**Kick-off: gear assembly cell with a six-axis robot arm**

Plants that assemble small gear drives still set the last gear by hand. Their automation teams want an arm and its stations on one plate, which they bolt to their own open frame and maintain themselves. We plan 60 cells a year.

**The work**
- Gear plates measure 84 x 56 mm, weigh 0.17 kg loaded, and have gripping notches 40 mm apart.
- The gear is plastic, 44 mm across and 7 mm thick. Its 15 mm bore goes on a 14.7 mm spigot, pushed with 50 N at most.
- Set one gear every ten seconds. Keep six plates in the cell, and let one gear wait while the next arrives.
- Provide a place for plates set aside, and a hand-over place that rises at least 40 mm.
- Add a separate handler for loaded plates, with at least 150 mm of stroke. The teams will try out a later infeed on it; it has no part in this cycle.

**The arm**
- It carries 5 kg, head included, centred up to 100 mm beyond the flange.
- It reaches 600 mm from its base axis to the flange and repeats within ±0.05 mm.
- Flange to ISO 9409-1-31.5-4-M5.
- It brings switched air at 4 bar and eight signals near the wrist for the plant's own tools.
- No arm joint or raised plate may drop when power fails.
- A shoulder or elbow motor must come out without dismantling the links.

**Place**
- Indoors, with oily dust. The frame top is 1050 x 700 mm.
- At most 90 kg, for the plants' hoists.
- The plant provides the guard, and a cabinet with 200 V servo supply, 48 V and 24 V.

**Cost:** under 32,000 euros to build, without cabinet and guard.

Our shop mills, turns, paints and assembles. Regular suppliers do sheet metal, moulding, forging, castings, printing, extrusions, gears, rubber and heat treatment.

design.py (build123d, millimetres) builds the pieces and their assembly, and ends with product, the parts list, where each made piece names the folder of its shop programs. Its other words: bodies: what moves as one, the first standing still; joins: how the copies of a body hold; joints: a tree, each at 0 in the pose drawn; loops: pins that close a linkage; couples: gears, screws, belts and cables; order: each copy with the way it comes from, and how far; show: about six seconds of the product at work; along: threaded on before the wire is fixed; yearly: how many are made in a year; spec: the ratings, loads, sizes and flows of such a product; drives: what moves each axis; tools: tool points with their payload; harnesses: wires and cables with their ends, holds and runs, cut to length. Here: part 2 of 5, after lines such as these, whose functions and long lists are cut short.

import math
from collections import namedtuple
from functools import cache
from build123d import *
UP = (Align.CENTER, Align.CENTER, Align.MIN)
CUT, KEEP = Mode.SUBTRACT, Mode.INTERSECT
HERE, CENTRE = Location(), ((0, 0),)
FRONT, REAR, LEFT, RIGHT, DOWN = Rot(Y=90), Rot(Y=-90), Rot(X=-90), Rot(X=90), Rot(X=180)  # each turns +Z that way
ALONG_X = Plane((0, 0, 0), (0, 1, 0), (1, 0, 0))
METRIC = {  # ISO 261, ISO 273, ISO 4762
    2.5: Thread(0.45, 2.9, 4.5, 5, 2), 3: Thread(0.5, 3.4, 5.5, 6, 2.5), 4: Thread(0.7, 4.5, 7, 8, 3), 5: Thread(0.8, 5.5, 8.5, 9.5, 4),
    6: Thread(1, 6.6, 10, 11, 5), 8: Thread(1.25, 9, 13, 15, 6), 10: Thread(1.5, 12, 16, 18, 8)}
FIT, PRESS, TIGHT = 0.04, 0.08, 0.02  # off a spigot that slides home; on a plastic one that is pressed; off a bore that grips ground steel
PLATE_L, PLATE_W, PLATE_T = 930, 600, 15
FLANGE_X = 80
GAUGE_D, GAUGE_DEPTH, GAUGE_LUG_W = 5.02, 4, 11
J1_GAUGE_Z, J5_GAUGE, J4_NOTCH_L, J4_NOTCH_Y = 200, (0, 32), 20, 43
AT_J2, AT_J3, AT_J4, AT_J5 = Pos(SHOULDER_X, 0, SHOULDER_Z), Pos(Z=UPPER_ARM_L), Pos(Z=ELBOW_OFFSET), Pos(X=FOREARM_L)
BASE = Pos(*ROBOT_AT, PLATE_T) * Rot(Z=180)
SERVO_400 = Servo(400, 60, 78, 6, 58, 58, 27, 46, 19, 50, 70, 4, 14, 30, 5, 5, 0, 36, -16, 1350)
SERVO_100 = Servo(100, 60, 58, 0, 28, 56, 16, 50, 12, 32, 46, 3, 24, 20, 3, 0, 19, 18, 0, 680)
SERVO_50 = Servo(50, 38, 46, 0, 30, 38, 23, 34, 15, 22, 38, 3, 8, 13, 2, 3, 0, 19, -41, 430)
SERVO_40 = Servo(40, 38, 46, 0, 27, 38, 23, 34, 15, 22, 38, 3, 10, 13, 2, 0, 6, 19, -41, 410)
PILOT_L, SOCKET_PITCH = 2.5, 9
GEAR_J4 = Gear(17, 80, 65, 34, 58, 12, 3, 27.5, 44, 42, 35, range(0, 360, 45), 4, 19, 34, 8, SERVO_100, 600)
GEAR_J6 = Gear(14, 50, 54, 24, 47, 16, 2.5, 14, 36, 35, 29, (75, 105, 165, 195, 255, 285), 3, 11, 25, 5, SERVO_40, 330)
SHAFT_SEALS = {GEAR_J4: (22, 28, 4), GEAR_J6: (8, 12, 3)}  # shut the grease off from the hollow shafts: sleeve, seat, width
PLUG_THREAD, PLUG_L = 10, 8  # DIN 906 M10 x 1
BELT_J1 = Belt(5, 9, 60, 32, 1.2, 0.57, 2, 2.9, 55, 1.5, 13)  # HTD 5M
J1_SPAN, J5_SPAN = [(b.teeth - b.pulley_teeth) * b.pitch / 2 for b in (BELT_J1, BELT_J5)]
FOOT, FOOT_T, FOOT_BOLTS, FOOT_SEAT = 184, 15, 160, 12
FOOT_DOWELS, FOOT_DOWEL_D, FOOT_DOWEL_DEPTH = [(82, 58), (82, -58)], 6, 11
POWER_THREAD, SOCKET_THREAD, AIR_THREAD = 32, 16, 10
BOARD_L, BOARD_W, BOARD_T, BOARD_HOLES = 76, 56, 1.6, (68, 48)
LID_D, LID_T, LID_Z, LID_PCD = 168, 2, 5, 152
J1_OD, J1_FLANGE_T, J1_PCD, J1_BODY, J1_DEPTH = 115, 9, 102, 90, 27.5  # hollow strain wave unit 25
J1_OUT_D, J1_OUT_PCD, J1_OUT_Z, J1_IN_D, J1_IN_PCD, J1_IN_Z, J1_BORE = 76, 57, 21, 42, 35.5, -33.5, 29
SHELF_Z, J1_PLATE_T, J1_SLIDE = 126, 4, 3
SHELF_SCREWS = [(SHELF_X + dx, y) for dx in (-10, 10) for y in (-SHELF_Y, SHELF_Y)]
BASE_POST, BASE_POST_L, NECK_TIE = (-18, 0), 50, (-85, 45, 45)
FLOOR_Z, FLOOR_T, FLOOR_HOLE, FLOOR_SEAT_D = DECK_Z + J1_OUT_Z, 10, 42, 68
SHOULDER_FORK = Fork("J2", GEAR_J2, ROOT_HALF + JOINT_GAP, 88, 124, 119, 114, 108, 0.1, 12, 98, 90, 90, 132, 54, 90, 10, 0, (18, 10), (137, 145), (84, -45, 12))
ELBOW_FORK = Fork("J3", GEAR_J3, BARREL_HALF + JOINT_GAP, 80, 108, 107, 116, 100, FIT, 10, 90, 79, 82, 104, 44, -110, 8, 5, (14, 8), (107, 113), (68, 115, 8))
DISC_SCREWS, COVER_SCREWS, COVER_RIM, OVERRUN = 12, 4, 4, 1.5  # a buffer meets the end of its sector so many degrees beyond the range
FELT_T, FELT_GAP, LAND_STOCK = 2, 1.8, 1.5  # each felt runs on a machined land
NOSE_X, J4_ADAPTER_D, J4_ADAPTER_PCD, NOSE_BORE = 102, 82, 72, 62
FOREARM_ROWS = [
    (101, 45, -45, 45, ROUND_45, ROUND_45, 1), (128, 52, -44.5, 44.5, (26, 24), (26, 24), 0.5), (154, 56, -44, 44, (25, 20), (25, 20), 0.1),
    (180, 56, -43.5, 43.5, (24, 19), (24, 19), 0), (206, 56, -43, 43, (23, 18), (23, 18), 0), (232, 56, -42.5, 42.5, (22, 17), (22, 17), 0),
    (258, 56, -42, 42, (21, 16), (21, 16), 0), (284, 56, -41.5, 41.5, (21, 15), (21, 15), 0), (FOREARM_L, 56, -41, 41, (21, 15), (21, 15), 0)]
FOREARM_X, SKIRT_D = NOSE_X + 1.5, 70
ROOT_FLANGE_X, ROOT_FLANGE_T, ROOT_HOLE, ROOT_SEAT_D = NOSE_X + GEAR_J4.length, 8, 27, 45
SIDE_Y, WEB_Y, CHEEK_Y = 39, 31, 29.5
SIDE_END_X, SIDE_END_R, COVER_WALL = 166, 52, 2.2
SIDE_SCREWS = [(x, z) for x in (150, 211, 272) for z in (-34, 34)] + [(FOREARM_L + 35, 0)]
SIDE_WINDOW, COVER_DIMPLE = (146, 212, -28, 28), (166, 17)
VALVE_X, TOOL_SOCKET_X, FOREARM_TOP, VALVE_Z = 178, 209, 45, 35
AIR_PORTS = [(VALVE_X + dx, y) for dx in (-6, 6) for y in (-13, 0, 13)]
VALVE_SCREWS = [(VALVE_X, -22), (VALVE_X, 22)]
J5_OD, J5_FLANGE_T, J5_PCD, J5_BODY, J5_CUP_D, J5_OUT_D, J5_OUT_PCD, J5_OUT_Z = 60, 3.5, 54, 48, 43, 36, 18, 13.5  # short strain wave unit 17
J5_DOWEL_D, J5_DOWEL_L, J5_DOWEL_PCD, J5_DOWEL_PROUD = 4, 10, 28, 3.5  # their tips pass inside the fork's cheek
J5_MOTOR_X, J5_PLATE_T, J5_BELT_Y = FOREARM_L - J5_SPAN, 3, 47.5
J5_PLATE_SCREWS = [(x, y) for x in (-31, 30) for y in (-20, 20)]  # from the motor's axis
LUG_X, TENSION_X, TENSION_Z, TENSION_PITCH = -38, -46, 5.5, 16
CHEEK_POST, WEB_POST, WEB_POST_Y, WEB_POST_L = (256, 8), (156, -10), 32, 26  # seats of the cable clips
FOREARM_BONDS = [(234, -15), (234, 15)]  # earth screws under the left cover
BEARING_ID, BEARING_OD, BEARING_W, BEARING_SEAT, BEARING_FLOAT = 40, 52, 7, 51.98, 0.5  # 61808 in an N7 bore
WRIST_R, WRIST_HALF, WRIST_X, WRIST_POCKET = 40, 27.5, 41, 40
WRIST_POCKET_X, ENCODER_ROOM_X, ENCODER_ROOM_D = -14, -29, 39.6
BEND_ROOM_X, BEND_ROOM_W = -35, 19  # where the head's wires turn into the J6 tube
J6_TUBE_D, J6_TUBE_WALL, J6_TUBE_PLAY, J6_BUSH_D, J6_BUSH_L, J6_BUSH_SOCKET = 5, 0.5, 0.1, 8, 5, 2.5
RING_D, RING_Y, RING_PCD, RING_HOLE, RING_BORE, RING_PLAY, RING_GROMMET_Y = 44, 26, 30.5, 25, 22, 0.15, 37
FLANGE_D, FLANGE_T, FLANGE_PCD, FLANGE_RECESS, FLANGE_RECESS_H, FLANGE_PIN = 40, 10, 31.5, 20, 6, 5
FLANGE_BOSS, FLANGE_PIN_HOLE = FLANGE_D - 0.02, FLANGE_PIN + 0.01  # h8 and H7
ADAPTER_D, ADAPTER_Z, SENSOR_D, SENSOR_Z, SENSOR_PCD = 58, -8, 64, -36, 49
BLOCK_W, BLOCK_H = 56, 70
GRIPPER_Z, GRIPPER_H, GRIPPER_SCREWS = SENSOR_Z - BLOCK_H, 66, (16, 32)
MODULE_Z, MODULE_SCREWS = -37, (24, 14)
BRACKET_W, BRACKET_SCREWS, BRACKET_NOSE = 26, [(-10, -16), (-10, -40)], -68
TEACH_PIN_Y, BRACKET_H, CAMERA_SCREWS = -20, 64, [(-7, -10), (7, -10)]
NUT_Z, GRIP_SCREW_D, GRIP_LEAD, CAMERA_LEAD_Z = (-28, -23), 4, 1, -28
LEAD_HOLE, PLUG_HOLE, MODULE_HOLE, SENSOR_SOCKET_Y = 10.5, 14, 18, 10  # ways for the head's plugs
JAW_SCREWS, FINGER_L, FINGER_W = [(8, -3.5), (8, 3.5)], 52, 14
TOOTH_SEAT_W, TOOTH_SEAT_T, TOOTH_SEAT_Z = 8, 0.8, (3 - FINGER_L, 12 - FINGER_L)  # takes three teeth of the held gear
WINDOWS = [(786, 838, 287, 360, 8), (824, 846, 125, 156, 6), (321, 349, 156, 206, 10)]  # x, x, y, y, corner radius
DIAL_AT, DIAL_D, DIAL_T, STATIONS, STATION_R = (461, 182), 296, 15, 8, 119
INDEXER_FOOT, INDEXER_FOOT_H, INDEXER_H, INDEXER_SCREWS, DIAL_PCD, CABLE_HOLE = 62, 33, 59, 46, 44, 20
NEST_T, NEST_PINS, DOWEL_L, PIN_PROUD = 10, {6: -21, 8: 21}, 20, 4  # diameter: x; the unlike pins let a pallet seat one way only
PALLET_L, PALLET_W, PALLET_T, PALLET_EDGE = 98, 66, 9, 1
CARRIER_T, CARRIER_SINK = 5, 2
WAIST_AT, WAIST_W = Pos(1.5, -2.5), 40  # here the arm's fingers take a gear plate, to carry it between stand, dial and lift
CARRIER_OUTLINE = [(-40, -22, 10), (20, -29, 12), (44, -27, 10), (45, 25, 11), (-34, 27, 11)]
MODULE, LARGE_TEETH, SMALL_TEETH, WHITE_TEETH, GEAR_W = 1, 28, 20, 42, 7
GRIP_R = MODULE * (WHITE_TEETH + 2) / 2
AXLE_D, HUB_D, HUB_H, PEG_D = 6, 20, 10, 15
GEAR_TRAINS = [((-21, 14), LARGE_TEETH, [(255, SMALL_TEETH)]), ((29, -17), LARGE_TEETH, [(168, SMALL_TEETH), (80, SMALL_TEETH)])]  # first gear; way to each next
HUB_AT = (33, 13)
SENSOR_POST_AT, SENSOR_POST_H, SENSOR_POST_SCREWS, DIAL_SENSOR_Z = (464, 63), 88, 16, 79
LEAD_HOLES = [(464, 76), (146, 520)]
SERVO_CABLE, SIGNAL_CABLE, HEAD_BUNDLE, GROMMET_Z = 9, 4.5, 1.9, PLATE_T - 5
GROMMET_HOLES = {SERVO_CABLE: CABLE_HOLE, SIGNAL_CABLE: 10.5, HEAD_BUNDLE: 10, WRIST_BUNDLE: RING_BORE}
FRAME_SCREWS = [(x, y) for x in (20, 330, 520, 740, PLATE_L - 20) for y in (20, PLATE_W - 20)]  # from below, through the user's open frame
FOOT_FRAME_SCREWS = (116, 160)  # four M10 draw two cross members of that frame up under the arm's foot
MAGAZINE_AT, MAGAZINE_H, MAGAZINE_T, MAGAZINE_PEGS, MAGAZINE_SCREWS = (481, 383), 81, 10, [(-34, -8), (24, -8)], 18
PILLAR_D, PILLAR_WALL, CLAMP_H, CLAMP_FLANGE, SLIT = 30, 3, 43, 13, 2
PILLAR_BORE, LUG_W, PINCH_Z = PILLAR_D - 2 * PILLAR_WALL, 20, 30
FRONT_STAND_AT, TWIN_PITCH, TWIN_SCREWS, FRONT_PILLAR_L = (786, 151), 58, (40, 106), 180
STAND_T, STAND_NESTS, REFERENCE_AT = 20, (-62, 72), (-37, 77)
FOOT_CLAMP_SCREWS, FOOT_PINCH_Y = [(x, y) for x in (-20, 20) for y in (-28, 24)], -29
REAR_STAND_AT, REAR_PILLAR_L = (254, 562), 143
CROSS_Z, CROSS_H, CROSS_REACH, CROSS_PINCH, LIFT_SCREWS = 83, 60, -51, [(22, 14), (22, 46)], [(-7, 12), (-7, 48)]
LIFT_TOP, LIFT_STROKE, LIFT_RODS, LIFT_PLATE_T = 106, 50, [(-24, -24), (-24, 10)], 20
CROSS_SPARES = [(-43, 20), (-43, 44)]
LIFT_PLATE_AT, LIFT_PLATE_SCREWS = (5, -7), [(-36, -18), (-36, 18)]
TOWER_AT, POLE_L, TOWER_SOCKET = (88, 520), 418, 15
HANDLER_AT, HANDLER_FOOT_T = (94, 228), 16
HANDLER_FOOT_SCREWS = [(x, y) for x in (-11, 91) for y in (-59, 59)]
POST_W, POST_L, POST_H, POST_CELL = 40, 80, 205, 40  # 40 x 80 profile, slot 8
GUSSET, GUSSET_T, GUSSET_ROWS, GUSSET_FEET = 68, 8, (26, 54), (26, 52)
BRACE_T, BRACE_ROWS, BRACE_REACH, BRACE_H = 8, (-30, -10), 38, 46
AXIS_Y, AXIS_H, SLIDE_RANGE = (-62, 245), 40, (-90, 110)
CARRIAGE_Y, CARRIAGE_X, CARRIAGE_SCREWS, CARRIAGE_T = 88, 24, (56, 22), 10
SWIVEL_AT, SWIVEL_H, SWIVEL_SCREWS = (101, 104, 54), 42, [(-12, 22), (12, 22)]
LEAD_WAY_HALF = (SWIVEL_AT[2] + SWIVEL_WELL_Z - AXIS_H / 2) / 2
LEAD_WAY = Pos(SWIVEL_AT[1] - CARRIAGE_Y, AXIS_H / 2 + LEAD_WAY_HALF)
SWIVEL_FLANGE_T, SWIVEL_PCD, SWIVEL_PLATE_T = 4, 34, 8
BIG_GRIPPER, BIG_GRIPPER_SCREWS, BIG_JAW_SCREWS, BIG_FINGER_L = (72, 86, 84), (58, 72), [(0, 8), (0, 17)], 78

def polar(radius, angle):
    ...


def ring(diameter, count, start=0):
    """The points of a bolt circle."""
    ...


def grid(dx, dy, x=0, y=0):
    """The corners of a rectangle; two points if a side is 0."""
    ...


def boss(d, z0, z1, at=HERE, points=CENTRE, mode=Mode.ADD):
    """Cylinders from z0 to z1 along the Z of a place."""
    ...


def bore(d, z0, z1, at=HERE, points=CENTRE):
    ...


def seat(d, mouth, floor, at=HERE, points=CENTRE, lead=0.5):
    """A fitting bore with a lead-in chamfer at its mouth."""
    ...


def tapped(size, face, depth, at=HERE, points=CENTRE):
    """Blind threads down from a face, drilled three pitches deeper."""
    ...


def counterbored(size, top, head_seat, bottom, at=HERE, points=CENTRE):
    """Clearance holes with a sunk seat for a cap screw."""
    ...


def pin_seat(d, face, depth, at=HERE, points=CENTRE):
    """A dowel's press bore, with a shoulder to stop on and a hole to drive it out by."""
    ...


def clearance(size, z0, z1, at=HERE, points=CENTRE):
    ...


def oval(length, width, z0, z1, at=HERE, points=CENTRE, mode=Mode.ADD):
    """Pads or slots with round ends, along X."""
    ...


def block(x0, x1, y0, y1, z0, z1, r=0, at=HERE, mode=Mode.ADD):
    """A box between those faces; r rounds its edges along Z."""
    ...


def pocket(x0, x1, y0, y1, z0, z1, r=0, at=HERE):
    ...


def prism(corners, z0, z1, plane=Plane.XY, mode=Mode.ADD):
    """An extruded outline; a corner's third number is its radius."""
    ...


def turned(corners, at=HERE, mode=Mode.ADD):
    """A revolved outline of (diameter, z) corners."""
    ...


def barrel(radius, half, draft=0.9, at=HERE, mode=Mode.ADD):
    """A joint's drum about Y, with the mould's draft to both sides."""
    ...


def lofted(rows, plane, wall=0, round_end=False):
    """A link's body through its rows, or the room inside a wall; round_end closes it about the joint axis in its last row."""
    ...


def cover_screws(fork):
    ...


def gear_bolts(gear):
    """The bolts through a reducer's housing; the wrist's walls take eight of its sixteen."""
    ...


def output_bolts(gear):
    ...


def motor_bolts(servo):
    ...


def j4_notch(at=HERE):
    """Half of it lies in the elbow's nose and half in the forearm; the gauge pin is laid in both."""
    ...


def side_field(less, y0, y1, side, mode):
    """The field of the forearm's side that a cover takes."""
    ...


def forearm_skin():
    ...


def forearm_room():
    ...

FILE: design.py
def make_forearm():
    inner = ROOT_FLANGE_X + ROOT_FLANGE_T
    with BuildPart() as forearm:
        add(forearm_skin())
        add(forearm_room(), mode=CUT)
        bore(110, 90, FOREARM_X, FRONT)
        seat(GEAR_J4.out_d, ROOT_FLANGE_X - 2, ROOT_FLANGE_X, FRONT)
        seat(ROOT_HOLE, ROOT_FLANGE_X, inner, FRONT, lead=1)
        bore(ROOT_SEAT_D, inner, inner + 3, FRONT)
        clearance(GEAR_J4.out_screw, ROOT_FLANGE_X, inner, FRONT, output_bolts(GEAR_J4))
        for side in (LEFT, RIGHT):
            side_field(0, SIDE_Y, 70, side, CUT)
            bore(3, SIDE_Y, CHEEK_Y, side, SIDE_SCREWS)
        j4_notch()
        # right cheek and web: reducer, motor plate, tension block, cable post
        seat(J5_BODY, SIDE_Y, CHEEK_Y, AT_J5 * RIGHT)
        bore(2.5, SIDE_Y, CHEEK_Y, AT_J5 * RIGHT, ring(J5_PCD, 8))
        bore(3, SIDE_Y, CHEEK_Y, Pos(X=J5_MOTOR_X) * RIGHT, J5_PLATE_SCREWS + grid(0, TENSION_PITCH, TENSION_X))
        bore(3, SIDE_Y, WEB_Y, RIGHT, [WEB_POST])
        bore(8, WEB_Y - 1, WEB_POST_Y, RIGHT, [WEB_POST])
        # left cheek and web: support bearing, gauge hole, cable clip, earth screws
        seat(BEARING_SEAT, SIDE_Y, SIDE_Y - BEARING_W, AT_J5 * LEFT)
        bore(BEARING_OD - 3, SIDE_Y, CHEEK_Y, AT_J5 * LEFT)
        bore(GAUGE_D, SIDE_Y, CHEEK_Y, AT_J5 * LEFT, [J5_GAUGE])
        bore(3, SIDE_Y, WEB_Y, LEFT, [CHEEK_POST])
        bore(4, SIDE_Y, WEB_Y, LEFT, FOREARM_BONDS)
        # roof: valve island inside, fittings and tool socket outside
        pocket(VALVE_X - 22, VALVE_X + 22, -VALVE_Z, -10, -27, SIDE_Y, 9.5, LEFT)
        pocket(VALVE_X - 20, TOOL_SOCKET_X + 20, -30, 30, FOREARM_TOP, 60)
        bore(5, VALVE_Z, FOREARM_TOP, points=AIR_PORTS)
        counterbored(3, FOREARM_TOP, FOREARM_TOP - 3, VALVE_Z, points=VALVE_SCREWS)
        bore(SOCKET_THREAD, 30, FOREARM_TOP, Pos(X=TOOL_SOCKET_X))
    return forearm.part


@cache
def wrist_skin():
    with BuildPart() as skin:
        barrel(WRIST_R, WRIST_HALF + 2)
        boss(GEAR_J6.od, 0, WRIST_X + 2, FRONT)
    return skin.part


def j5_dowels():
    """Two dowels carry the J5 torque. A punch with a depth stop presses them into the bare wrist body, and the reducer's output slips over them."""
    return ring(J5_DOWEL_PCD, 2, 67.5)


def make_wrist_body():
    half, output = WRIST_POCKET / 2, SIDE_Y - J5_OUT_Z
    with BuildPart() as wrist:
        add(wrist_skin())
        block(-50, WRIST_X, -WRIST_HALF, WRIST_HALF, -50, 50, mode=KEEP)
        pocket(-half, half, -half, half, WRIST_POCKET_X, WRIST_X, 10, FRONT)
        bore(ENCODER_ROOM_D, ENCODER_ROOM_X, 0, FRONT)
        oval(ENCODER_ROOM_D - 0.6, BEND_ROOM_W, BEND_ROOM_X, 0, FRONT * Rot(Z=90), mode=CUT)
        tapped(GEAR_J6.screw, WRIST_X, 7, FRONT, gear_bolts(GEAR_J6))
        seat(J5_OUT_D, WRIST_HALF, output, RIGHT)
        counterbored(3, half - 1, half + 3, output, RIGHT, ring(J5_OUT_PCD, 8))
        bore(J5_DOWEL_D - TIGHT, output, half - 8, RIGHT, j5_dowels())
        bore(GAUGE_D, WRIST_HALF, WRIST_HALF - GAUGE_DEPTH, LEFT, [J5_GAUGE])
        seat(RING_D, WRIST_HALF, RING_Y, LEFT)
        bore(RING_HOLE, 0, RING_Y, LEFT)
        bore(2.5, RING_Y, half - 4, LEFT, ring(RING_PCD, 4, 45))
    return wrist.part


# ================================================================ covers and seals
def round_cover(fork, edge):
    """A shallow dome with a bevelled rim, hollow underneath."""
    r = fork.cover_d / 2
    with BuildPart() as cover:
        with BuildSketch(Plane.XZ):
            with BuildLine():
                Polyline((0, COVER_RIM + 3.5), (0, COVER_RIM), (fork.hatch_d / 2 - 4, 2.5), (fork.hatch_d / 2 - 1, 0), (r, 0), (r, 1), (r - edge, COVER_RIM))
                TangentArc((0, COVER_RIM + 3.5), (r - edge, COVER_RIM), tangent=(1, 0))
            make_face()
        revolve(axis=Axis.Z)
        bore(6.4, 2, 10, points=cover_screws(fork))
        clearance(3, 0, 2, points=cover_screws(fork))
    return cover.part


def make_shoulder_cover():
    return round_cover(SHOULDER_FORK, 3.5)


def make_elbow_cover():
    return round_cover(ELBOW_FORK, 1)


def make_forearm_cover():
    with BuildPart() as cover:
        add(lofted(FOREARM_ROWS, ALONG_X, round_end=True))
        side_field(0.5, SIDE_Y, 70, LEFT, KEEP)
        with BuildPart(mode=CUT):
            add(lofted(FOREARM_ROWS, ALONG_X, COVER_WALL, round_end=True))
            side_field(0.5 + COVER_WALL, SIDE_Y - 1, 70, LEFT, KEEP)
            bore(9, SIDE_Y - 1, 70, LEFT, SIDE_SCREWS)
            bore(10, SIDE_Y + 11, 70, LEFT, [COVER_DIMPLE])
        bore(6.4, SIDE_Y + 13, 70, LEFT, [COVER_DIMPLE])
        bore(6.4, SIDE_Y + 2, 70, LEFT, SIDE_SCREWS)
        clearance(3, SIDE_Y, SIDE_Y + 2, LEFT, SIDE_SCREWS)
    return cover.part


def felt_ring(fork):
    """A dust seal of soft, oiled wool felt."""
    with BuildPart() as felt:
        boss(fork.felt[1], 0, FELT_T)
        bore(fork.felt[0], 0, FELT_T)
    return felt.part


def make_shoulder_felt():
    return felt_ring(SHOULDER_FORK)


def make_elbow_felt():
    return felt_ring(ELBOW_FORK)


def make_bottom_cover():
    with BuildPart() as lid:
        boss(LID_D, 0, LID_T)
        clearance(4, 0, LID_T, points=ring(LID_PCD, 4))
    return lid.part


def make_encoder_board():
    with BuildPart() as board:
        Box(BOARD_L, BOARD_W, BOARD_T, align=UP)
        bore(3.2, 0, BOARD_T, points=grid(*BOARD_HOLES))
    return board.part


# ================================================================ made parts of the joints
def output_disc(fork):
    """Ties a reducer's output to the ear; z = 0 lies on both. The plug in its middle gives way to the motor shaft's screw, and to grease."""
    gear, d, t = fork.gear, fork.disc_d - fork.disc_play, fork.disc_t
    spigot = gear.centre - FIT
    with BuildPart() as disc:
        turned([(0, -3), (spigot - 1, -3), (spigot, -2.5), (spigot, 0), (d - 1, 0), (d, 0.5), (d, t - 0.5), (d - 1, t), (0, t)])
        counterbored(gear.out_screw, t, t - 5, 0, points=output_bolts(gear))
        counterbored(4, t, 5, 0, points=ring(fork.disc_pcd, DISC_SCREWS))
        bore(3, 0, t, points=cover_screws(fork))
        bore(PLUG_THREAD, -3, t)
    return disc.part


def make_j2_output_disc():
    return output_disc(SHOULDER_FORK)


def make_j3_output_disc():
    return output_disc(ELBOW_FORK)


def adapter_blank(gear, d):
    """A plate with the motor under z = 0 and the reducer on top, both centred in one bore."""
    t, pilot = gear.wall, gear.motor.pilot
    turned([(pilot + 1, 0), (d - 1, 0), (d, 0.5), (d, t - 0.5), (d - 1, t), (pilot + 1, t), (pilot, t - 0.5), (pilot, 0.5)])
    counterbored(gear.motor.screw, t, t - 3.2, 0, points=motor_bolts(gear.motor))


def make_j4_adapter():
    with BuildPart() as adapter:
        adapter_blank(GEAR_J4, J4_ADAPTER_D - FIT)
        bore(GEAR_J4.screw, 0, GEAR_J4.wall, points=gear_bolts(GEAR_J4))
        counterbored(4, GEAR_J4.wall, 4, 0, points=ring(J4_ADAPTER_PCD, 8, 22.5))
    return adapter.part


def make_j6_adapter():
    with BuildPart() as adapter:
        adapter_blank(GEAR_J6, GEAR_J6.od)
        clearance(GEAR_J6.screw, 0, GEAR_J6.wall, points=gear_bolts(GEAR_J6))
    return adapter.part


def make_tool_flange():
    """z = 0 lies on the reducer's output."""
    spigot, floor = GEAR_J6.centre - FIT, FLANGE_T - FLANGE_RECESS_H
    with BuildPart() as flange:
        turned([(0, -2), (spigot - 1, -2), (spigot, -1.5), (spigot, 0), (FLANGE_BOSS, 0), (FLANGE_BOSS, FLANGE_T - 0.5), (FLANGE_BOSS - 1, FLANGE_T),
                (FLANGE_RECESS + 1, FLANGE_T), (FLANGE_RECESS, FLANGE_T - 0.5), (FLANGE_RECESS, floor), (0, floor)])
        bore(5, 0, FLANGE_T, points=ring(FLANGE_PCD, 4, 45))
        bore(J6_BUSH_D + 0.02, floor, floor - J6_BUSH_L)
        bore(J6_TUBE_D + 0.5, -2, floor)
        bore(FLANGE_PIN_HOLE, 0, FLANGE_T, points=[(FLANGE_PCD / 2, 0)])
        counterbored(GEAR_J6.out_screw, FLANGE_T, 5, 0, points=output_bolts(GEAR_J6))
    return flange.part


def make_wrist_ring():
    """The support bearing floats on it between shoulder and DIN 471 circlip, and centres it before its screws are tightened. The J6 wires pass inside."""
    shoulder, groove, end = SIDE_Y - BEARING_W - RING_Y - BEARING_FLOAT, SIDE_Y - RING_Y + BEARING_FLOAT, SIDE_Y - RING_Y + 5
    spigot, journal = RING_D - RING_PLAY, BEARING_ID - 0.02
    with BuildPart() as hollow:
        turned([(RING_BORE, 0), (spigot - 1, 0), (spigot, 0.5), (spigot, shoulder), (journal, shoulder), (journal, groove), (37.5, groove),
                (37.5, groove + 1.85), (journal, groove + 1.85), (journal, end - 0.5), (journal - 1, end), (RING_BORE + 2, end), (RING_BORE, end - 1)])
        counterbored(2.5, end, 6.5, 0, points=ring(RING_PCD, 4, 45))
    return hollow.part


def cable_tube(collar, collar_l, d, length):
    """Lines a spinning hollow shaft; the ring on its collar is shut in between link and reducer at z = 0."""
    with BuildPart() as tube:
        turned([(d - 3, -length), (d, -length), (d, 0), (collar + 1.4, 0), (collar + 1.4, 0.2), (collar + PRESS, 0.9), (collar + PRESS, collar_l - 1),
                (collar - 1, collar_l), (d + 4, collar_l), (d - 3, collar_l - 5)])
    return tube.part


def make_j1_cable_tube():
    return cable_tube(FLOOR_HOLE, FLOOR_T, J1_BORE - 2, 74)


def make_j4_cable_tube():
    return cable_tube(ROOT_HOLE, ROOT_FLANGE_T, SERVO_100.bore - 1.5, 92)


def make_j6_cable_tube():
    """Lines the J6 motor's shaft, borne by a bush at each end; z counts from the J5 axis."""
    ends = WRIST_X - servo_length(SERVO_40) + J6_BUSH_L - J6_BUSH_SOCKET, FLANGE_X - FLANGE_RECESS_H - J6_BUSH_L + J6_BUSH_SOCKET - J6_TUBE_PLAY
    with BuildPart() as tube:
        boss(J6_TUBE_D, *ends)
        bore(J6_TUBE_D - 2 * J6_TUBE_WALL, *ends)
    return tube.part


def make_j6_bush():
    """Takes an end of the J6 tube. Its throat is narrower than the tube and flares to z = 0, so that the wires never touch the steel rim."""
    d, socket, throat, ledge = J6_BUSH_D + PRESS, J6_TUBE_D + 0.1, J6_TUBE_D - 2 * J6_TUBE_WALL - 0.5, J6_BUSH_SOCKET - J6_BUSH_L
    with BuildPart() as bush:
        turned([(socket, -J6_BUSH_L), (d - 1.4, -J6_BUSH_L), (d, 0.7 - J6_BUSH_L), (d, -0.3), (d - 0.6, 0), (throat + 3, 0), (throat, -1.5), (throat, ledge), (socket, ledge)])
    return bush.part


def make_j1_motor_plate():
    """Its origin is the motor's axis. It is drawn back with a spring balance to tension the belt, and then screwed tight."""
    with BuildPart() as plate:
        prism([(-33, -33, 5), (14, -33), (18, -48, 4), (58, -48, 4), (58, 48, 4), (18, 48, 4), (14, 33), (-33, 33, 5)], 0, J1_PLATE_T)
        bore(SERVO_400.pilot + 0.4, 0, J1_PLATE_T)
        bore(4, 0, J1_PLATE_T, points=motor_bolts(SERVO_400))
        oval(5.5 + 2 * J1_SLIDE, 5.5, 0, J1_PLATE_T, Pos(X=J1_SPAN), SHELF_SCREWS, CUT)
        bore(4, 0, J1_PLATE_T, Pos(X=J1_SPAN), [BASE_POST])
    return plate.part


def make_j5_motor_plate():
    with BuildPart() as plate:
        block(LUG_X, 37, -26, 26, 0, J5_PLATE_T, 4)
        block(LUG_X, LUG_X + 7, -6, 6, 0, 9)
        bore(SERVO_50.pilot, 0, J5_PLATE_T)
        with Locations(*[(x, y, J5_PLATE_T) for x, y in motor_bolts(SERVO_50)]):
            CounterSinkHole(1.7, 3.4, J5_PLATE_T, 90)
        oval(6.4, 3.4, 0, J5_PLATE_T, points=J5_PLATE_SCREWS, mode=CUT)
        bore(3, LUG_X, LUG_X + 7, Pos(Z=TENSION_Z) * FRONT)
    return plate.part


def make_tension_block():
    with BuildPart() as anchor:
        block(-4.5, 4.5, -13, 13, 0, 9, 2)
        counterbored(3, 9, 5.5, 0, points=grid(0, TENSION_PITCH))
        clearance(3, -5, 5, Pos(Z=TENSION_Z) * FRONT)
    return anchor.part


# ================================================================ gripper head
def make_head_adapter():
    """z = 0 lies on the tool flange; the collar hides the flange and the spigot centres in its recess."""
    spigot = FLANGE_RECESS - FIT
    with BuildPart() as adapter:
        turned([(0, ADAPTER_Z), (ADAPTER_D - 1, ADAPTER_Z), (ADAPTER_D, ADAPTER_Z + 0.5), (ADAPTER_D, 4.5), (ADAPTER_D - 1, 5), (FLANGE_D + 1, 5),
                (FLANGE_D + 1, 0), (spigot, 0), (spigot, 4.5), (spigot - 1, 5), (0, 5)])
        counterbored(5, ADAPTER_Z, ADAPTER_Z + 5.2, 0, points=ring(FLANGE_PCD, 4, 45))
        bore(FLANGE_PIN - TIGHT, ADAPTER_Z, 0, points=[(FLANGE_PCD / 2, 0)])
        bore(4, ADAPTER_Z, 5, points=ring(SENSOR_PCD, 4))
        bore(LEAD_HOLE, ADAPTER_Z, 5)
    return adapter.part


def head_block_faces():
    """Where the two signal modules sit on the head block."""
    return [Rot(Z=angle) * Pos(0, -BLOCK_W / 2, MODULE_Z) * RIGHT for angle in (0, 90)]


def make_head_block():
    half = BLOCK_W / 2
    with BuildPart() as head:
        block(-half, half, -half, half, -BLOCK_H, 0, 4)
        bore(30, 0, -BLOCK_H + 10)
        counterbored(4, -BLOCK_H, -24, 0, points=ring(SENSOR_PCD + 6, 4, 45))
        tapped(3, BLOCK_H, 7, DOWN, grid(*GRIPPER_SCREWS))
        for face in head_block_faces():
            tapped(3, 0, 6, face, grid(*MODULE_SCREWS))
            bore(MODULE_HOLE, 0, -half, face)
        bore(LEAD_HOLE, 0, -half, Pos(-half, 0, CAMERA_LEAD_Z) * REAR)
        bore(PLUG_HOLE, 0, -BLOCK_H)
        tapped(5, half, 8, Rot(Z=-90) * RIGHT, [(-y, z) for y, z in BRACKET_SCREWS])
    return head.part


def make_head_bracket():
    """x = 0 lies on the head block."""
    with BuildPart() as bracket:
        prism([(BRACKET_NOSE, 0), (6, 0), (6, -BRACKET_H), (-32, -BRACKET_H), (-32, -8, 6), (BRACKET_NOSE + 8, -8, 6), (BRACKET_NOSE + 8, -20), (BRACKET_NOSE, -20)],
              -BRACKET_W, 0, Plane.YZ)
        counterbored(5, BRACKET_W, 9, 0, Rot(Z=-90) * RIGHT, [(-y, z) for y, z in BRACKET_SCREWS])
        tapped(3, -BRACKET_NOSE, 5, RIGHT * Pos(X=-BRACKET_W / 2), CAMERA_SCREWS)
        oval(50, 7, 0, -4, Pos(0, -21.5, CAMERA_LEAD_Z) * FRONT * Rot(Z=90), mode=CUT)
        bore(7.99, -BRACKET_H, -BRACKET_H + 14, points=[(-BRACKET_W / 2, TEACH_PIN_Y)])
    return bracket.part


def make_teach_pin():
    """A tip by which the head is touched to the reference bore in the stand plate; it ends above the fingers and takes no load."""
    with BuildPart() as pin:
        turned([(0, -10), (7, -10), (8.03, -9), (8.03, 0), (16, 0), (16, 32), (7, 37), (6, 44), (0, 44)])
    return pin.part


def make_gear_finger():
    rim, lip = GRIP_R - TOOTH_SEAT_T, 2 - FINGER_L
    with BuildPart() as finger:
        prism([(2, 0), (18, 0), (20, -9), (25, -13), (26, -22), (33, -29), (33, -FINGER_L), (GRIP_R - 2, -FINGER_L), (GRIP_R - 2, lip), (GRIP_R, lip),
               (rim, lip + 3), (rim, lip + 6), (GRIP_R, lip + 7.5, 2), (GRIP_R, -32, 6), (15, -25), (13.5, -11, 2), (2, -11)], -FINGER_W / 2, FINGER_W / 2, Plane.XZ)
        bore(3.4, -FINGER_W, FINGER_W, RIGHT, [(GRIP_R, lip + 1.7)])  # relief over the lip
        pocket(*TOOTH_SEAT_Z, -TOOTH_SEAT_W / 2, TOOTH_SEAT_W / 2, -GRIP_R, -rim, at=REAR)
        clearance(3, 0, -11, points=JAW_SCREWS)
    return finger.part


# ================================================================ plate, dial and pallets
def shifted(points, by):
    return [(x + by[0], y + by[1]) for x, y in points]


def make_cell_plate():
    with BuildPart() as plate:
        block(0, PLATE_L, 0, PLATE_W, 0, PLATE_T, 2)
        for x0, x1, y0, y1, radius in WINDOWS:
            pocket(x0, x1, y0, y1, 0, PLATE_T, radius)
        bore(10, 0, -PLATE_T, BASE, grid(FOOT_BOLTS, FOOT_BOLTS))
        bore(10, 0, -PLATE_T, BASE, grid(*FOOT_FRAME_SCREWS))
        pin_seat(FOOT_DOWEL_D, 0, FOOT_DOWEL_DEPTH - 0.3, BASE, FOOT_DOWELS)
        for floor in spots(BASE, FOOT_DOWELS, 0.3 - FOOT_DOWEL_DEPTH):  # the dowels stop on the drill's cone
            turned([(0, 0), (FOOT_DOWEL_D - 0.2, 0), (0, -1.74)], floor, CUT)
        bore(8, 0, PLATE_T, points=shifted(HANDLER_FOOT_SCREWS, HANDLER_AT))
        bore(6, 0, PLATE_T, points=grid(*TWIN_SCREWS, *FRONT_STAND_AT) + shifted(FOOT_CLAMP_SCREWS, REAR_STAND_AT) + shifted(FOOT_CLAMP_SCREWS, TOWER_AT))
        bore(CABLE_HOLE, 0, PLATE_T, points=[DIAL_AT, HANDLER_AT])
        bore(GROMMET_HOLES[SIGNAL_CABLE], 0, PLATE_T, points=[TOWER_AT, *LEAD_HOLES])
        tapped(6, 0, 9, DOWN, [(x, -y) for x, y in FRAME_SCREWS])
        counterbored(5, 0, 6, PLATE_T, points=under_screws())
    return plate.part


def under_screws():
    """The screws that come up through the plate into indexer, sensor post and magazine."""
    return grid(INDEXER_SCREWS, INDEXER_SCREWS, *DIAL_AT) + grid(SENSOR_POST_SCREWS, 0, *SENSOR_POST_AT) + grid(MAGAZINE_SCREWS, 0, *MAGAZINE_AT)


def make_indexer_foot():
    half = INDEXER_FOOT / 2
    with BuildPart() as foot:
        block(-half, half, -half, half, 0, INDEXER_FOOT_H, 3)
        bore(CABLE_HOLE + 10, 0, INDEXER_FOOT_H)
        clearance(5, 0, INDEXER_FOOT_H, points=grid(INDEXER_SCREWS, INDEXER_SCREWS))
    return foot.part


def stations():
    return [Rot(Z=360 * k / STATIONS) * Pos(X=STATION_R) for k in range(STATIONS)]


def pallet_pin_seats(face, at=HERE, under=0):
    """The bores of a pallet's two pins, in a face that lies so far under the pallet."""
    for d, x in NEST_PINS.items():
        pin_seat(d, face, DOWEL_L - PIN_PROUD - under, at, [(x, 0)])

def make_dial():
    with BuildPart() as dial:
        boss(DIAL_D, 0, DIAL_T)
        seat(56, 0, 2)  # on the indexer's flange
        counterbored(4, DIAL_T, DIAL_T - 5, 0, points=ring(DIAL_PCD, 6))
        bore(5.5, 0, DIAL_T, points=ring(76, STATIONS) + [(0, 0)])
        for station in stations():
            bore(6, 0, DIAL_T, station)
            pallet_pin_seats(DIAL_T, station, NEST_T)
            between = Plane(Rot(Z=station.orientation.Z + 180 / STATIONS))
            prism([(66, -8, 6), (122, -26, 6), (122, 26, 6), (66, 8, 6)], 0, DIAL_T, between, CUT)
    return dial.part


def make_nest():
    with BuildPart() as nest:
        prism([(36, 0, 7), (0, 19, 15), (-36, 0, 7), (0, -19, 15)], 0, NEST_T)
        counterbored(6, NEST_T, 3.5, 0)
        for d, x in NEST_PINS.items():
            bore(d + 0.02, 0, NEST_T, Pos(X=x))
    return nest.part


def carrier_outline(play):
    with BuildSketch() as outline:
        Polygon(*[corner[:2] for corner in CARRIER_OUTLINE], align=None)
        for x, y, radius in CARRIER_OUTLINE:
            fillet(outline.vertices().sort_by_distance((x, y, 0))[0], radius)
        if play:
            offset(amount=play)
    return outline.sketch


def make_pallet():
    with BuildPart() as pallet:
        block(-PALLET_L / 2, PALLET_L / 2, -PALLET_W / 2, PALLET_W / 2, 0, PALLET_T, 14)
        chamfer(pallet.faces().sort_by(Axis.Z)[-1].edges(), PALLET_EDGE)
        extrude(Pos(Z=PALLET_T) * carrier_outline(0.3), -CARRIER_SINK, mode=CUT)
        for d, x in NEST_PINS.items():
            bore(d + 0.2, 0, PALLET_T, Pos(X=x))
    return pallet.part


def dark_gears(teeth):
    """The places on a gear plate of its gears of one size, each turned into mesh with the one before."""
    found = []
    for (x, y), z1, followers in GEAR_TRAINS:
        turn = 0
        found.append((z1, Pos(x, y)))
        for way, z2 in followers:
            dx, dy = polar(MODULE * (z1 + z2) / 2, way)
            x, y, turn, z1 = x + dx, y + dy, way + 180 + 180 / z2 - (turn - way) * z1 / z2, z2
            found.append((z2, Pos(x, y) * Rot(Z=turn)))
    return [place for z, place in found if z == teeth]


def make_gear_plate():
    axles = [(p.position.X, p.position.Y) for p in dark_gears(LARGE_TEETH) + dark_gears(SMALL_TEETH)] + [HUB_AT]
    with BuildPart() as carrier:
        extrude(carrier_outline(0), -CARRIER_T)
        for side in (-1, 1):
            pocket(-FINGER_W / 2 - 2, FINGER_W / 2 + 2, side * WAIST_W / 2, side * WAIST_W, 0, -CARRIER_T, 2, WAIST_AT)
        boss(AXLE_D - 0.1, 0, GEAR_W, points=axles)
    return carrier.part


def spur_teeth(teeth):
    """An involute gear's outline at 20 degrees, with a tooth on X and 0.1 of backlash."""
    pitch_r, pressure = MODULE * teeth / 2, math.radians(20)
    base_r, tip_r, root_r = pitch_r * math.cos(pressure), pitch_r + MODULE, pitch_r - 1.25 * MODULE

    def half_tooth(r):
        roll = math.acos(min(base_r / r, 1))
        return math.degrees((math.pi * MODULE / 2 - 0.1) / (2 * pitch_r) + math.tan(pressure) - pressure - math.tan(roll) + roll)

    edges = []
    for k in range(teeth):
        middle = 360 * k / teeth
        rising, falling = [[polar(r, middle + side * half_tooth(r)) for r in (root_r, pitch_r, tip_r)] for side in (-1, 1)]
        edges += [Edge.make_three_point_arc(*rising), Edge.make_three_point_arc(rising[2], polar(tip_r, middle), falling[2]),
                  Edge.make_three_point_arc(*falling[::-1]), Edge.make_line(falling[0], polar(root_r, middle + 360 / teeth - half_tooth(root_r)))]
    return Face(Wire(edges))


def dark_gear(teeth, windows):
    """A gear with a dished web."""
    rim = MODULE * (teeth - 7)
    with BuildPart() as gear:
        extrude(spur_teeth(teeth), GEAR_W)
        bore(rim, GEAR_W - 1.5, GEAR_W)
        bore(AXLE_D + 0.1, 0, GEAR_W)
        if windows:
            bore(4.5, 0, GEAR_W, points=ring(14, windows))
    return gear.part


def make_large_gear():
    return dark_gear(LARGE_TEETH, 5)


def make_small_gear():
    return dark_gear(SMALL_TEETH, 0)


def make_white_gear():
    with BuildPart() as gear:
        extrude(spur_teeth(WHITE_TEETH), GEAR_W)
        bore(PEG_D, 0, GEAR_W)
    return gear.part


def peg_outline():
    return [(HUB_D, 0), (HUB_D, HUB_H), (PEG_D - 0.3, HUB_H), (PEG_D - 0.3, HUB_H + 8), (PEG_D - 2.3, HUB_H + 9), (0, HUB_H + 9)]


def make_gear_hub():
    with BuildPart() as hub:
        turned([(0, GEAR_W + 1), (AXLE_D + 0.1, GEAR_W + 1), (AXLE_D + 0.1, 0), *peg_outline()])
    return hub.part


def make_magazine_peg():
    with BuildPart() as peg:
        turned([(0, -9), (7, -9), (8.03, -8), (8.03, 0), *peg_outline()])
    return peg.part


def make_magazine_plate():
    with BuildPart() as plate:
        block(-52, 52, -34, 34, 0, MAGAZINE_T, 3)
        bore(7.99, 0, MAGAZINE_T, points=MAGAZINE_PEGS)
        counterbored(5, MAGAZINE_T, 4, 0, points=grid(0, MAGAZINE_SCREWS))
    return plate.part


def make_magazine_post():
    with BuildPart() as post:
        block(-15, 15, -15, 15, 0, MAGAZINE_H)
        tapped(5, MAGAZINE_H, 10, points=grid(0, MAGAZINE_SCREWS))
        tapped(5, 0, 10, DOWN, grid(MAGAZINE_SCREWS, 0))
    return post.part


def make_sensor_post():
    with BuildPart() as post:
        block(-13, 13, -5, 5, 0, SENSOR_POST_H)
        oval(58, METRIC[5].clearance, -5, 5, Pos(Z=SENSOR_POST_H - 34) * RIGHT * Rot(Z=90), mode=CUT)
        tapped(5, 0, 10, DOWN, grid(SENSOR_POST_SCREWS, 0))
    return post.part


# ================================================================ stands
def pillar(length):
    with BuildPart() as tube:
        boss(PILLAR_D, 0, length)
        bore(PILLAR_BORE, 0, length)
    return tube.part


def make_front_pillar():
    return pillar(FRONT_PILLAR_L)


def make_rear_pillar():
    return pillar(REAR_PILLAR_L)


def make_tower_pole():
    return pillar(POLE_L)


def pinch(pillar_y, screw_y):
    """Slits a clamp from its bore outward, and drills for the screw that draws it shut."""
    across = Pos(0, screw_y, PINCH_Z) * FRONT
    seat(PILLAR_D, CLAMP_H, 0, Pos(Y=pillar_y))
    pocket(-SLIT / 2, SLIT / 2, pillar_y, 2 * screw_y, 0, CLAMP_H)
    clearance(5, 0, LUG_W / 2, across)
    bore(5, -LUG_W / 2, 0, across)


def make_twin_clamp():
    with BuildPart() as clamp:
        with BuildSketch() as body:
            SlotCenterToCenter(TWIN_PITCH, 46, rotation=90)
            Rectangle(46, 88, mode=KEEP)
            Rectangle(LUG_W, 120)
            fillet([v for v in body.vertices() if abs(abs(v.X) - LUG_W / 2) < 0.1 and abs(v.Y) < 50], 5.5)
        extrude(amount=CLAMP_H)
        block(-27, 27, -60, 60, 0, CLAMP_FLANGE, 3)
        clearance(6, 0, CLAMP_FLANGE, points=grid(*TWIN_SCREWS))
        for side in (-1, 1):
            pinch(side * TWIN_PITCH / 2, side * TWIN_SCREWS[1] / 2)
    return clamp.part


def make_foot_clamp():
    with BuildPart() as clamp:
        with BuildSketch() as body:
            Circle(21)
            Rectangle(LUG_W, 36, align=(Align.CENTER, Align.MAX))
            fillet([v for v in body.vertices() if abs(abs(v.X) - LUG_W / 2) < 0.1 and v.Y > -30], 5.5)
        extrude(amount=CLAMP_H)
        block(-27, 27, -36, 32, 0, CLAMP_FLANGE, 3)
        clearance(6, 0, CLAMP_FLANGE, points=FOOT_CLAMP_SCREWS)
        pinch(0, FOOT_PINCH_Y)
    return clamp.part


def make_cross_clamp():
    half = [(CROSS_REACH, 20), (-36, 20), (-32, 15, 10), (-22, 15, 10), (-18, 20), (32, 20)]
    with BuildPart() as clamp:
        prism(half + [(x, -y, *r) for x, y, *r in half[::-1]], 0, CROSS_H)
        seat(PILLAR_D, CROSS_H, 0)
        pocket(0, 40, -SLIT / 2, SLIT / 2, 0, CROSS_H)
        counterbored(5, 20, 13, 0, RIGHT, CROSS_PINCH)
        bore(5, 0, -20, RIGHT, CROSS_PINCH)
        tapped(4, 20, 7, RIGHT, CROSS_SPARES)
        tapped(5, -CROSS_REACH, 10, Rot(Z=-90) * RIGHT, [(-y, z) for y, z in LIFT_SCREWS])
    return clamp.part


def make_stand_plate():
    with BuildPart() as plate:
        block(-48, 48, -96, 115, 0, STAND_T, 10)
        tapped(6, 0, 14, DOWN, grid(*TWIN_SCREWS))
        bore(PILLAR_BORE, 0, STAND_T, Pos(Y=TWIN_PITCH / 2))
        counterbored(8, STAND_T, STAND_T - 9, 0, Pos(Y=STAND_NESTS[1]))
        bore(8.02, STAND_T, 0, points=[REFERENCE_AT])
        for y in STAND_NESTS:
            pallet_pin_seats(STAND_T, Pos(Y=y) * Rot(Z=180))
    return plate.part


def make_lift_plate():
    with BuildPart() as plate:
        block(-49, 49, -35, 35, 0, LIFT_PLATE_T, 10)
        counterbored(5, LIFT_PLATE_T, 9, 0, points=LIFT_PLATE_SCREWS)
        pallet_pin_seats(LIFT_PLATE_T, Rot(Z=180))
    return plate.part


# ================================================================ linear handler
def make_handler_foot():
    with BuildPart() as foot:
        block(-21, 101, -69, 69, -HANDLER_FOOT_T, 0, 4)
        clearance(8, -HANDLER_FOOT_T, 0, points=HANDLER_FOOT_SCREWS)
        counterbored(8, -HANDLER_FOOT_T, -7, 0, points=grid(0, POST_CELL))
        bore(6, -HANDLER_FOOT_T, 0, Pos(X=POST_W / 2), gusset_screws(GUSSET_FEET))
        bore(12, -HANDLER_FOOT_T, 0)
    return foot.part


def gusset_screws(rows):
    return [point for row in rows for point in grid(0, POST_CELL, row)]


def post_slots():
    """The mouth of each T-slot, X pointing out of it."""
    return [Pos(Y=y) * Rot(Z=angle) * Pos(X=POST_W / 2) for y in (-POST_CELL / 2, POST_CELL / 2) for angle in (0, 180, math.copysign(90, y))]


def make_handler_post():
    slot = [(1, 4), (-4, 4), (-4, 9.5, 0.8), (-6.5, 9.5, 0.8), (-12, 4, 0.8)]
    with BuildPart() as post:
        block(-POST_W / 2, POST_W / 2, -POST_L / 2, POST_L / 2, 0, POST_H, 4)
        for mouth in post_slots():
            prism(slot + [(x, -y, *r) for x, y, *r in slot[::-1]], 0, POST_H, Plane(mouth), CUT)
        pocket(-16, 16, -7, 7, 0, POST_H, 2)
        bore(6.8, 0, POST_H, points=grid(0, POST_CELL))
        for z in (0, POST_H - 20):
            bore(8, z, z + 20, points=grid(0, POST_CELL))
    return post.part


def make_axis_brace():
    """x = 0 lies on the post, z = 0 under the linear axis."""
    with BuildPart() as brace:
        prism([(0, 0), (BRACE_REACH, 0), (BRACE_REACH, -BRACE_H, 30), (0, -BRACE_H)], -POST_W / 2, POST_W / 2, Plane.XZ)
        counterbored(6, BRACE_REACH, BRACE_T, 0, FRONT, [(-z, 0) for z in BRACE_ROWS])
    return brace.part


def make_carriage_plate():
    """Stands on the carriage: X along the slide, Y upward."""
    with BuildPart() as plate:
        block(-38, 38, -8, 92, 0, CARRIAGE_T, 3)
        counterbored(5, CARRIAGE_T, 4, 0, points=grid(*CARRIAGE_SCREWS, 0, AXIS_H / 2))
        counterbored(6, 0, 5, CARRIAGE_T, points=shifted(SWIVEL_SCREWS, (SWIVEL_AT[1] - CARRIAGE_Y, SWIVEL_AT[2])))
        oval(2 * LEAD_WAY_HALF + 8, 8, 0, CARRIAGE_T - 2, LEAD_WAY * Rot(Z=90), mode=CUT)
        pocket(-6, 6, -6, 6, 0, CARRIAGE_T, 3, LEAD_WAY * Pos(Y=LEAD_WAY_HALF))
    return plate.part


def make_swivel_plate():
    with BuildPart() as plate:
        block(-BIG_GRIPPER[0] / 2, BIG_GRIPPER[0] / 2, -BIG_GRIPPER[1] / 2, BIG_GRIPPER[1] / 2, -SWIVEL_PLATE_T, 0, 2)
        counterbored(4, -SWIVEL_PLATE_T, -3.5, 0, points=ring(SWIVEL_PCD, 4, 45))
        bore(4, -SWIVEL_PLATE_T, 0, points=grid(*BIG_GRIPPER_SCREWS))
        bore(PLUG_HOLE, -SWIVEL_PLATE_T, 0)
    return plate.part


def make_pallet_finger():
    inner = PALLET_W / 2
    with BuildPart() as finger:
        prism([(3, 0), (28, 0), (inner + 15, -22), (inner + 15, -BIG_FINGER_L), (inner, -BIG_FINGER_L), (inner, -27, 8), (25, -14, 8), (3, -14)], -12, 12, Plane.YZ)
        clearance(4, 0, -14, points=BIG_JAW_SCREWS)
    return finger.part


# ================================================================ bought drives
RUN = 0.6  # on the diameter, between the parts of a unit that turn in each other


def servo_length(servo):
    return servo.stator_l + servo.brake_l + servo.encoder_l


def servo_sockets(servo):
    """The mouths of the power socket and of the encoder socket, Z outward."""
    if not servo.socket_z:
        return [Rot(Z=angle) * Pos(servo.socket_r, 0, -servo_length(servo)) * Rot(Z=90) * DOWN for angle in (28, -28)]
    return [Pos(servo.socket_r, 0, servo.socket_z + 4 - k * SOCKET_PITCH) * FRONT * Rot(Z=90) for k in (0, 1)]


def socket_wells(servo):
    for mouth in servo_sockets(servo):
        pocket(-7.5, 7.5, -3.6, 3.6, -5.5, 0, at=mouth)


def keyed_shaft(servo, z0, z1, mode=Mode.ADD, play=0):
    """A shaft end with its parallel key, or the bore that takes it."""
    boss(servo.shaft_d + play, z0, z1, mode=mode)
    block(servo.shaft_d / 2 - 1, servo.shaft_d / 2 + 0.4 * servo.key, -servo.key / 2, servo.key / 2, z0, z1, mode=mode)


def servo_stator(servo):
    """The flange's face is z = 0, and the shaft points up."""
    half = servo.square / 2
    with BuildPart() as case:
        boss(servo.corner, -servo.stator_l, 0)
        block(-half, half, -half, half, -servo.stator_l, 0, mode=KEEP)
        turned([(0, 0), (servo.pilot - FIT, 0), (servo.pilot - FIT, PILOT_L - 0.4), (servo.pilot - 1, PILOT_L), (0, PILOT_L)])
        bore(0.6 * servo.square + RUN, -servo.stator_l + 4, -8)
        bore(servo.shaft_d + RUN, -servo.stator_l, PILOT_L)
        if servo.flange_t:
            counterbored(servo.screw, -servo.stator_l, -servo.flange_t, 0, points=motor_bolts(servo))
            for angle in range(45, 360, 90):
                pocket(servo.pcd / 2, servo.corner, -10, 10, -servo.stator_l, -servo.flange_t, at=Rot(Z=angle))
        else:
            bore(servo.screw, 0, -7, points=motor_bolts(servo))
        if servo.socket_r > half:
            block(half, servo.socket_r, -10, 10, -servo.stator_l, -3)
            socket_wells(servo)
    return case.part


def servo_brake(servo):
    with BuildPart() as brake:
        boss(servo.brake_d, -servo.stator_l, -servo.stator_l - servo.brake_l)
        bore(servo.shaft_d + RUN, 0, -servo_length(servo))
        bore(0.7 * servo.brake_d + RUN, -servo.stator_l, -servo.stator_l - 2.6)
        socket_wells(servo)
    return brake.part


def servo_encoder(servo):
    end = -servo_length(servo)
    with BuildPart() as encoder:
        turned([(servo.bore, end), (servo.encoder_d - 3, end), (servo.encoder_d, end + 1.5), (servo.encoder_d, end + servo.encoder_l),
                (servo.shaft_d + RUN, end + servo.encoder_l), (servo.shaft_d + RUN, end + 6), (servo.bore, end + 6)])
        if servo is SERVO_40:
            bore(J6_BUSH_D + 0.02, end, end + J6_BUSH_L)
        socket_wells(servo)
    return encoder.part


def servo_rotor(servo):
    """Shaft, magnets and brake disc."""
    with BuildPart() as rotor:
        boss(servo.shaft_d, 7 - servo_length(servo), 4)
        boss(0.6 * servo.square, -servo.stator_l + 4.3, -8.3)
        boss(0.7 * servo.brake_d, -servo.stator_l - 0.3, -servo.stator_l - 2.3)
        keyed_shaft(servo, 4, servo.shaft_l)
        if servo.bore:
            bore(servo.bore, -servo_length(servo), servo.shaft_l)
        else:
            bore(servo.end_screw, servo.shaft_l, servo.shaft_l - 2 * servo.end_screw - 2)
    return rotor.part


def ring_depth(gear):
    """The height of a reducer's crossed roller bearing."""
    return round(0.3 * gear.length) + 1


def cup_floor(gear):
    return gear.length - ring_depth(gear)


def gear_housing(gear):
    """Circular spline and outer bearing ring; z = 0 seats on the motor's wall."""
    pilot, top, throat, step = gear.motor.pilot - FIT, gear.length - 3, gear.motor.pilot - 3, cup_floor(gear) + 1.3
    with BuildPart() as housing:
        turned([(throat, -2), (pilot - 0.8, -2), (pilot, -1.6), (pilot, 0), (gear.od, 0), (gear.od, top - 0.3), (gear.od - 0.6, top), (gear.out_d + RUN, top),
                (gear.out_d + RUN, step), (gear.cup_d + RUN, step), (gear.cup_d + RUN, 2), (throat, 2)])
        turned([(gear.seal, 0), (gear.seal + 4, 0), (gear.seal + 4, 1.2), (gear.seal, 1.2)], mode=CUT)
        counterbored(gear.screw, top, gear.grip, 0, points=gear_bolts(gear))
    return housing.part


def gear_output(gear):
    """Flexspline and inner bearing ring."""
    floor = cup_floor(gear)
    with BuildPart() as output:
        turned([(gear.cup_d - 2, 2.3), (gear.cup_d, 2.3), (gear.cup_d, floor + 1), (gear.out_d, floor + 1), (gear.out_d, gear.length - 0.5), (gear.out_d - 1, gear.length),
                (gear.centre, gear.length), (gear.centre, floor), (gear.cup_d - 2, floor)])
        bore(gear.out_screw, gear.length, floor + 1, points=output_bolts(gear))
        if gear in SHAFT_SEALS:
            sleeve, seal_d, width = SHAFT_SEALS[gear]
            bore(seal_d, floor, floor + width)
            bore(sleeve + 1, floor, floor + width + 1)
    return output.part


def shaft_seal(gear):
    """Sits in the flexspline's hub; its lip runs on the wave generator's sleeve."""
    sleeve, d, width = SHAFT_SEALS[gear]
    with BuildPart() as seal:
        turned([(d, 0), (d, width), (sleeve + 0.8, width), (sleeve, 1.2), (sleeve, 0.6), (sleeve + 1.4, 0.6), (sleeve + 2, width - 1), (d - 1.4, width - 1), (d - 1.4, 0)],
               Pos(Z=cup_floor(gear)))
    return seal.part


def generator_top(gear):
    return gear.motor.shaft_l - gear.wall + 2


def wave_generator(gear):
    end = gear.motor.shaft_l - gear.wall
    with BuildPart() as cam:
        with BuildSketch(Plane.XY.offset(2.6)):
            Ellipse(gear.cup_d / 2 - 1.3, gear.cup_d / 2 - 1.8)
        extrude(amount=gear.size * 0.4)
        boss(gear.motor.shaft_d + 8, 2.6 if gear.motor.bore else 0, generator_top(gear))
        if gear in SHAFT_SEALS:
            sleeve, _, width = SHAFT_SEALS[gear]
            boss(sleeve, end, cup_floor(gear) + width)
        keyed_shaft(gear.motor, 0, end, CUT, FIT if gear.motor.bore else 0)  # on a hollow shaft, retaining compound takes the end screw's place
        bore(gear.motor.bore or METRIC[gear.motor.end_screw].clearance, end, gear.length)
    return cam.part


def make_j1_reducer_housing():
    with BuildPart() as housing:
        turned([(35 + RUN, -J1_DEPTH), (J1_BODY - 2, -J1_DEPTH), (J1_BODY - FIT, 1 - J1_DEPTH), (J1_BODY - FIT, 0), (J1_OD, 0), (J1_OD, J1_FLANGE_T),
                (J1_BODY, J1_FLANGE_T), (J1_BODY, J1_OUT_Z - 3.5), (J1_OUT_D + RUN, J1_OUT_Z - 3.5), (J1_OUT_D + RUN, 2), (64 + RUN, 2),
                (64 + RUN, 7 - J1_DEPTH), (35 + RUN, 7 - J1_DEPTH)])
        clearance(4, 0, J1_FLANGE_T, points=ring(J1_PCD, 12))
    return housing.part


def make_j1_reducer_output():
    with BuildPart() as output:
        turned([(62, 7.3 - J1_DEPTH), (64, 7.3 - J1_DEPTH), (64, 2.3), (J1_OUT_D - FIT, 2.3), (J1_OUT_D - FIT, J1_OUT_Z - 0.5), (J1_OUT_D - 1, J1_OUT_Z),
                (35 + RUN, J1_OUT_Z), (35 + RUN, 2.3), (62, 2.3)])
        bore(4, J1_OUT_Z, J1_OUT_Z - 8, points=ring(J1_OUT_PCD, 12, 15))
    return output.part


def make_j1_wave_generator():
    with BuildPart() as shaft:
        boss(35, J1_IN_Z, J1_OUT_Z - 1)
        boss(J1_IN_D, J1_IN_Z, -J1_DEPTH - 0.3)
        boss(62 - RUN, 7.3 - J1_DEPTH, 18 - J1_DEPTH)
        bore(J1_BORE, J1_IN_Z, J1_OUT_Z)
        bore(3, J1_IN_Z, J1_IN_Z + 5, points=ring(J1_IN_PCD, 6))
    return shaft.part


def make_j5_reducer_housing():
    """z = 0 seats on the cheek, and the output looks down."""
    with BuildPart() as housing:
        turned([(J5_OUT_D + RUN, 3 - J5_OUT_Z), (J5_BODY - 1, 3 - J5_OUT_Z), (J5_BODY - FIT, 3.5 - J5_OUT_Z), (J5_BODY - FIT, 0), (J5_OD, 0), (J5_OD, J5_FLANGE_T),
                (8 + RUN, J5_FLANGE_T), (8 + RUN, 0.5), (J5_CUP_D + RUN, 0.5), (J5_CUP_D + RUN, -5.3), (J5_OUT_D + RUN, -5.3)])
        clearance(2.5, 0, J5_FLANGE_T, points=ring(J5_PCD, 8))
    return housing.part


def make_j5_reducer_output():
    with BuildPart() as output:
        turned([(0, -J5_OUT_Z), (J5_OUT_D - 1, -J5_OUT_Z), (J5_OUT_D - FIT, 0.5 - J5_OUT_Z), (J5_OUT_D - FIT, -5), (J5_CUP_D, -5), (J5_CUP_D, 0.2),
                (J5_CUP_D - 2, 0.2), (J5_CUP_D - 2, -4.4), (0, -4.4)])
        seat(J5_DOWEL_D + 0.02, -J5_OUT_Z, J5_DOWEL_PROUD + 1 - J5_OUT_Z, points=j5_dowels(), lead=0.3)
        bore(3, -J5_OUT_Z, 6.5 - J5_OUT_Z, points=ring(J5_OUT_PCD, 8))
    return output.part


def make_j5_wave_generator():
    with BuildPart() as shaft:
        boss(J5_CUP_D - 2 - RUN, -4.1, 0.2)
        boss(SERVO_50.shaft_d, 0, 4)
        keyed_shaft(SERVO_50, 4, SERVO_50.shaft_l)
    return shaft.part


def pitch_radius(belt):
    return belt.pulley_teeth * belt.pitch / (2 * math.pi)


def pulley_teeth(belt, half):
    """Centred on z = 0."""
    tip = pitch_radius(belt) - belt.land
    with BuildSketch() as teeth:
        Circle(tip)
        with PolarLocations(tip, belt.pulley_teeth, 180 / belt.pulley_teeth):
            SlotOverall(2 * belt.depth + 0.4, belt.tooth + 0.3, mode=CUT)
    extrude(teeth.sketch, half, both=True)


def keyed_pulley(belt, servo, flanged=True):
    """Only a motor's pulley has flanges, so that the reducer's slides into the slack belt from the side."""
    half = belt.pulley_w / 2
    with BuildPart() as pulley:
        pulley_teeth(belt, half)
        if flanged:
            for side in (-1, 1):
                boss(belt.flange_d, side * half, side * (half - belt.flange_t))
        keyed_shaft(servo, -10, 10, CUT)
        bore(3, 0, belt.flange_d / 2, LEFT)
    return pulley.part


def make_j1_reducer_pulley():
    """Its collar centres it on the wave generator's flange."""
    half, floor = BELT_J1.width / 2 + 1, BELT_J1.pulley_w / 2
    with BuildPart() as pulley:
        pulley_teeth(BELT_J1, half)
        boss(J1_IN_D + 5, half, floor + 2.5)
        seat(J1_IN_D + 0.02, floor + 2.5, floor)
        bore(J1_BORE, -half, floor)
        clearance(3, -half, floor, points=ring(J1_IN_PCD, 6))
    return pulley.part


def timing_belt(belt):
    """Lies round two like pulleys, one at the origin and one along X."""
    r, span = pitch_radius(belt), (belt.teeth - belt.pulley_teeth) * belt.pitch / 2

    def point(s, h):
        if s >= span + math.pi * r:
            x, y = point(s - span - math.pi * r, h)
            return span - x, -y
        return (s, r + h) if s < span else (span + (r + h) * math.sin((s - span) / r), (r + h) * math.cos((s - span) / r))

    tooth = [(-0.5, 0), (-0.2, 1), (0.2, 1), (0.5, 0)]
    inside = [point((k + 0.5) * belt.pitch + u * belt.tooth, -belt.land - v * belt.depth) for k in range(belt.teeth) for u, v in tooth]
    with BuildPart() as loop:
        with BuildSketch():
            with Locations((span / 2, 0)):
                SlotCenterToCenter(span, 2 * (r + belt.back))
            Polygon(*inside[::-1], align=None, mode=CUT)
        extrude(amount=belt.width / 2, both=True)
    return loop.part


def bearing_ring(inner, outer):
    with BuildPart() as race:
        turned([(inner, 0.3), (inner + 0.6, 0), (outer - 0.6, 0), (outer, 0.3), (outer, BEARING_W - 0.3), (outer - 0.6, BEARING_W), (inner + 0.6, BEARING_W), (inner, BEARING_W - 0.3)])
    return race.part


def make_circlip():
    """DIN 471 40 x 1.75."""
    with BuildPart() as clip:
        boss(45, 0, 1.75)
        bore(37.5, 0, 1.75)
        pocket(0, 25, -2, 2, 0, 1.75)
    return clip.part
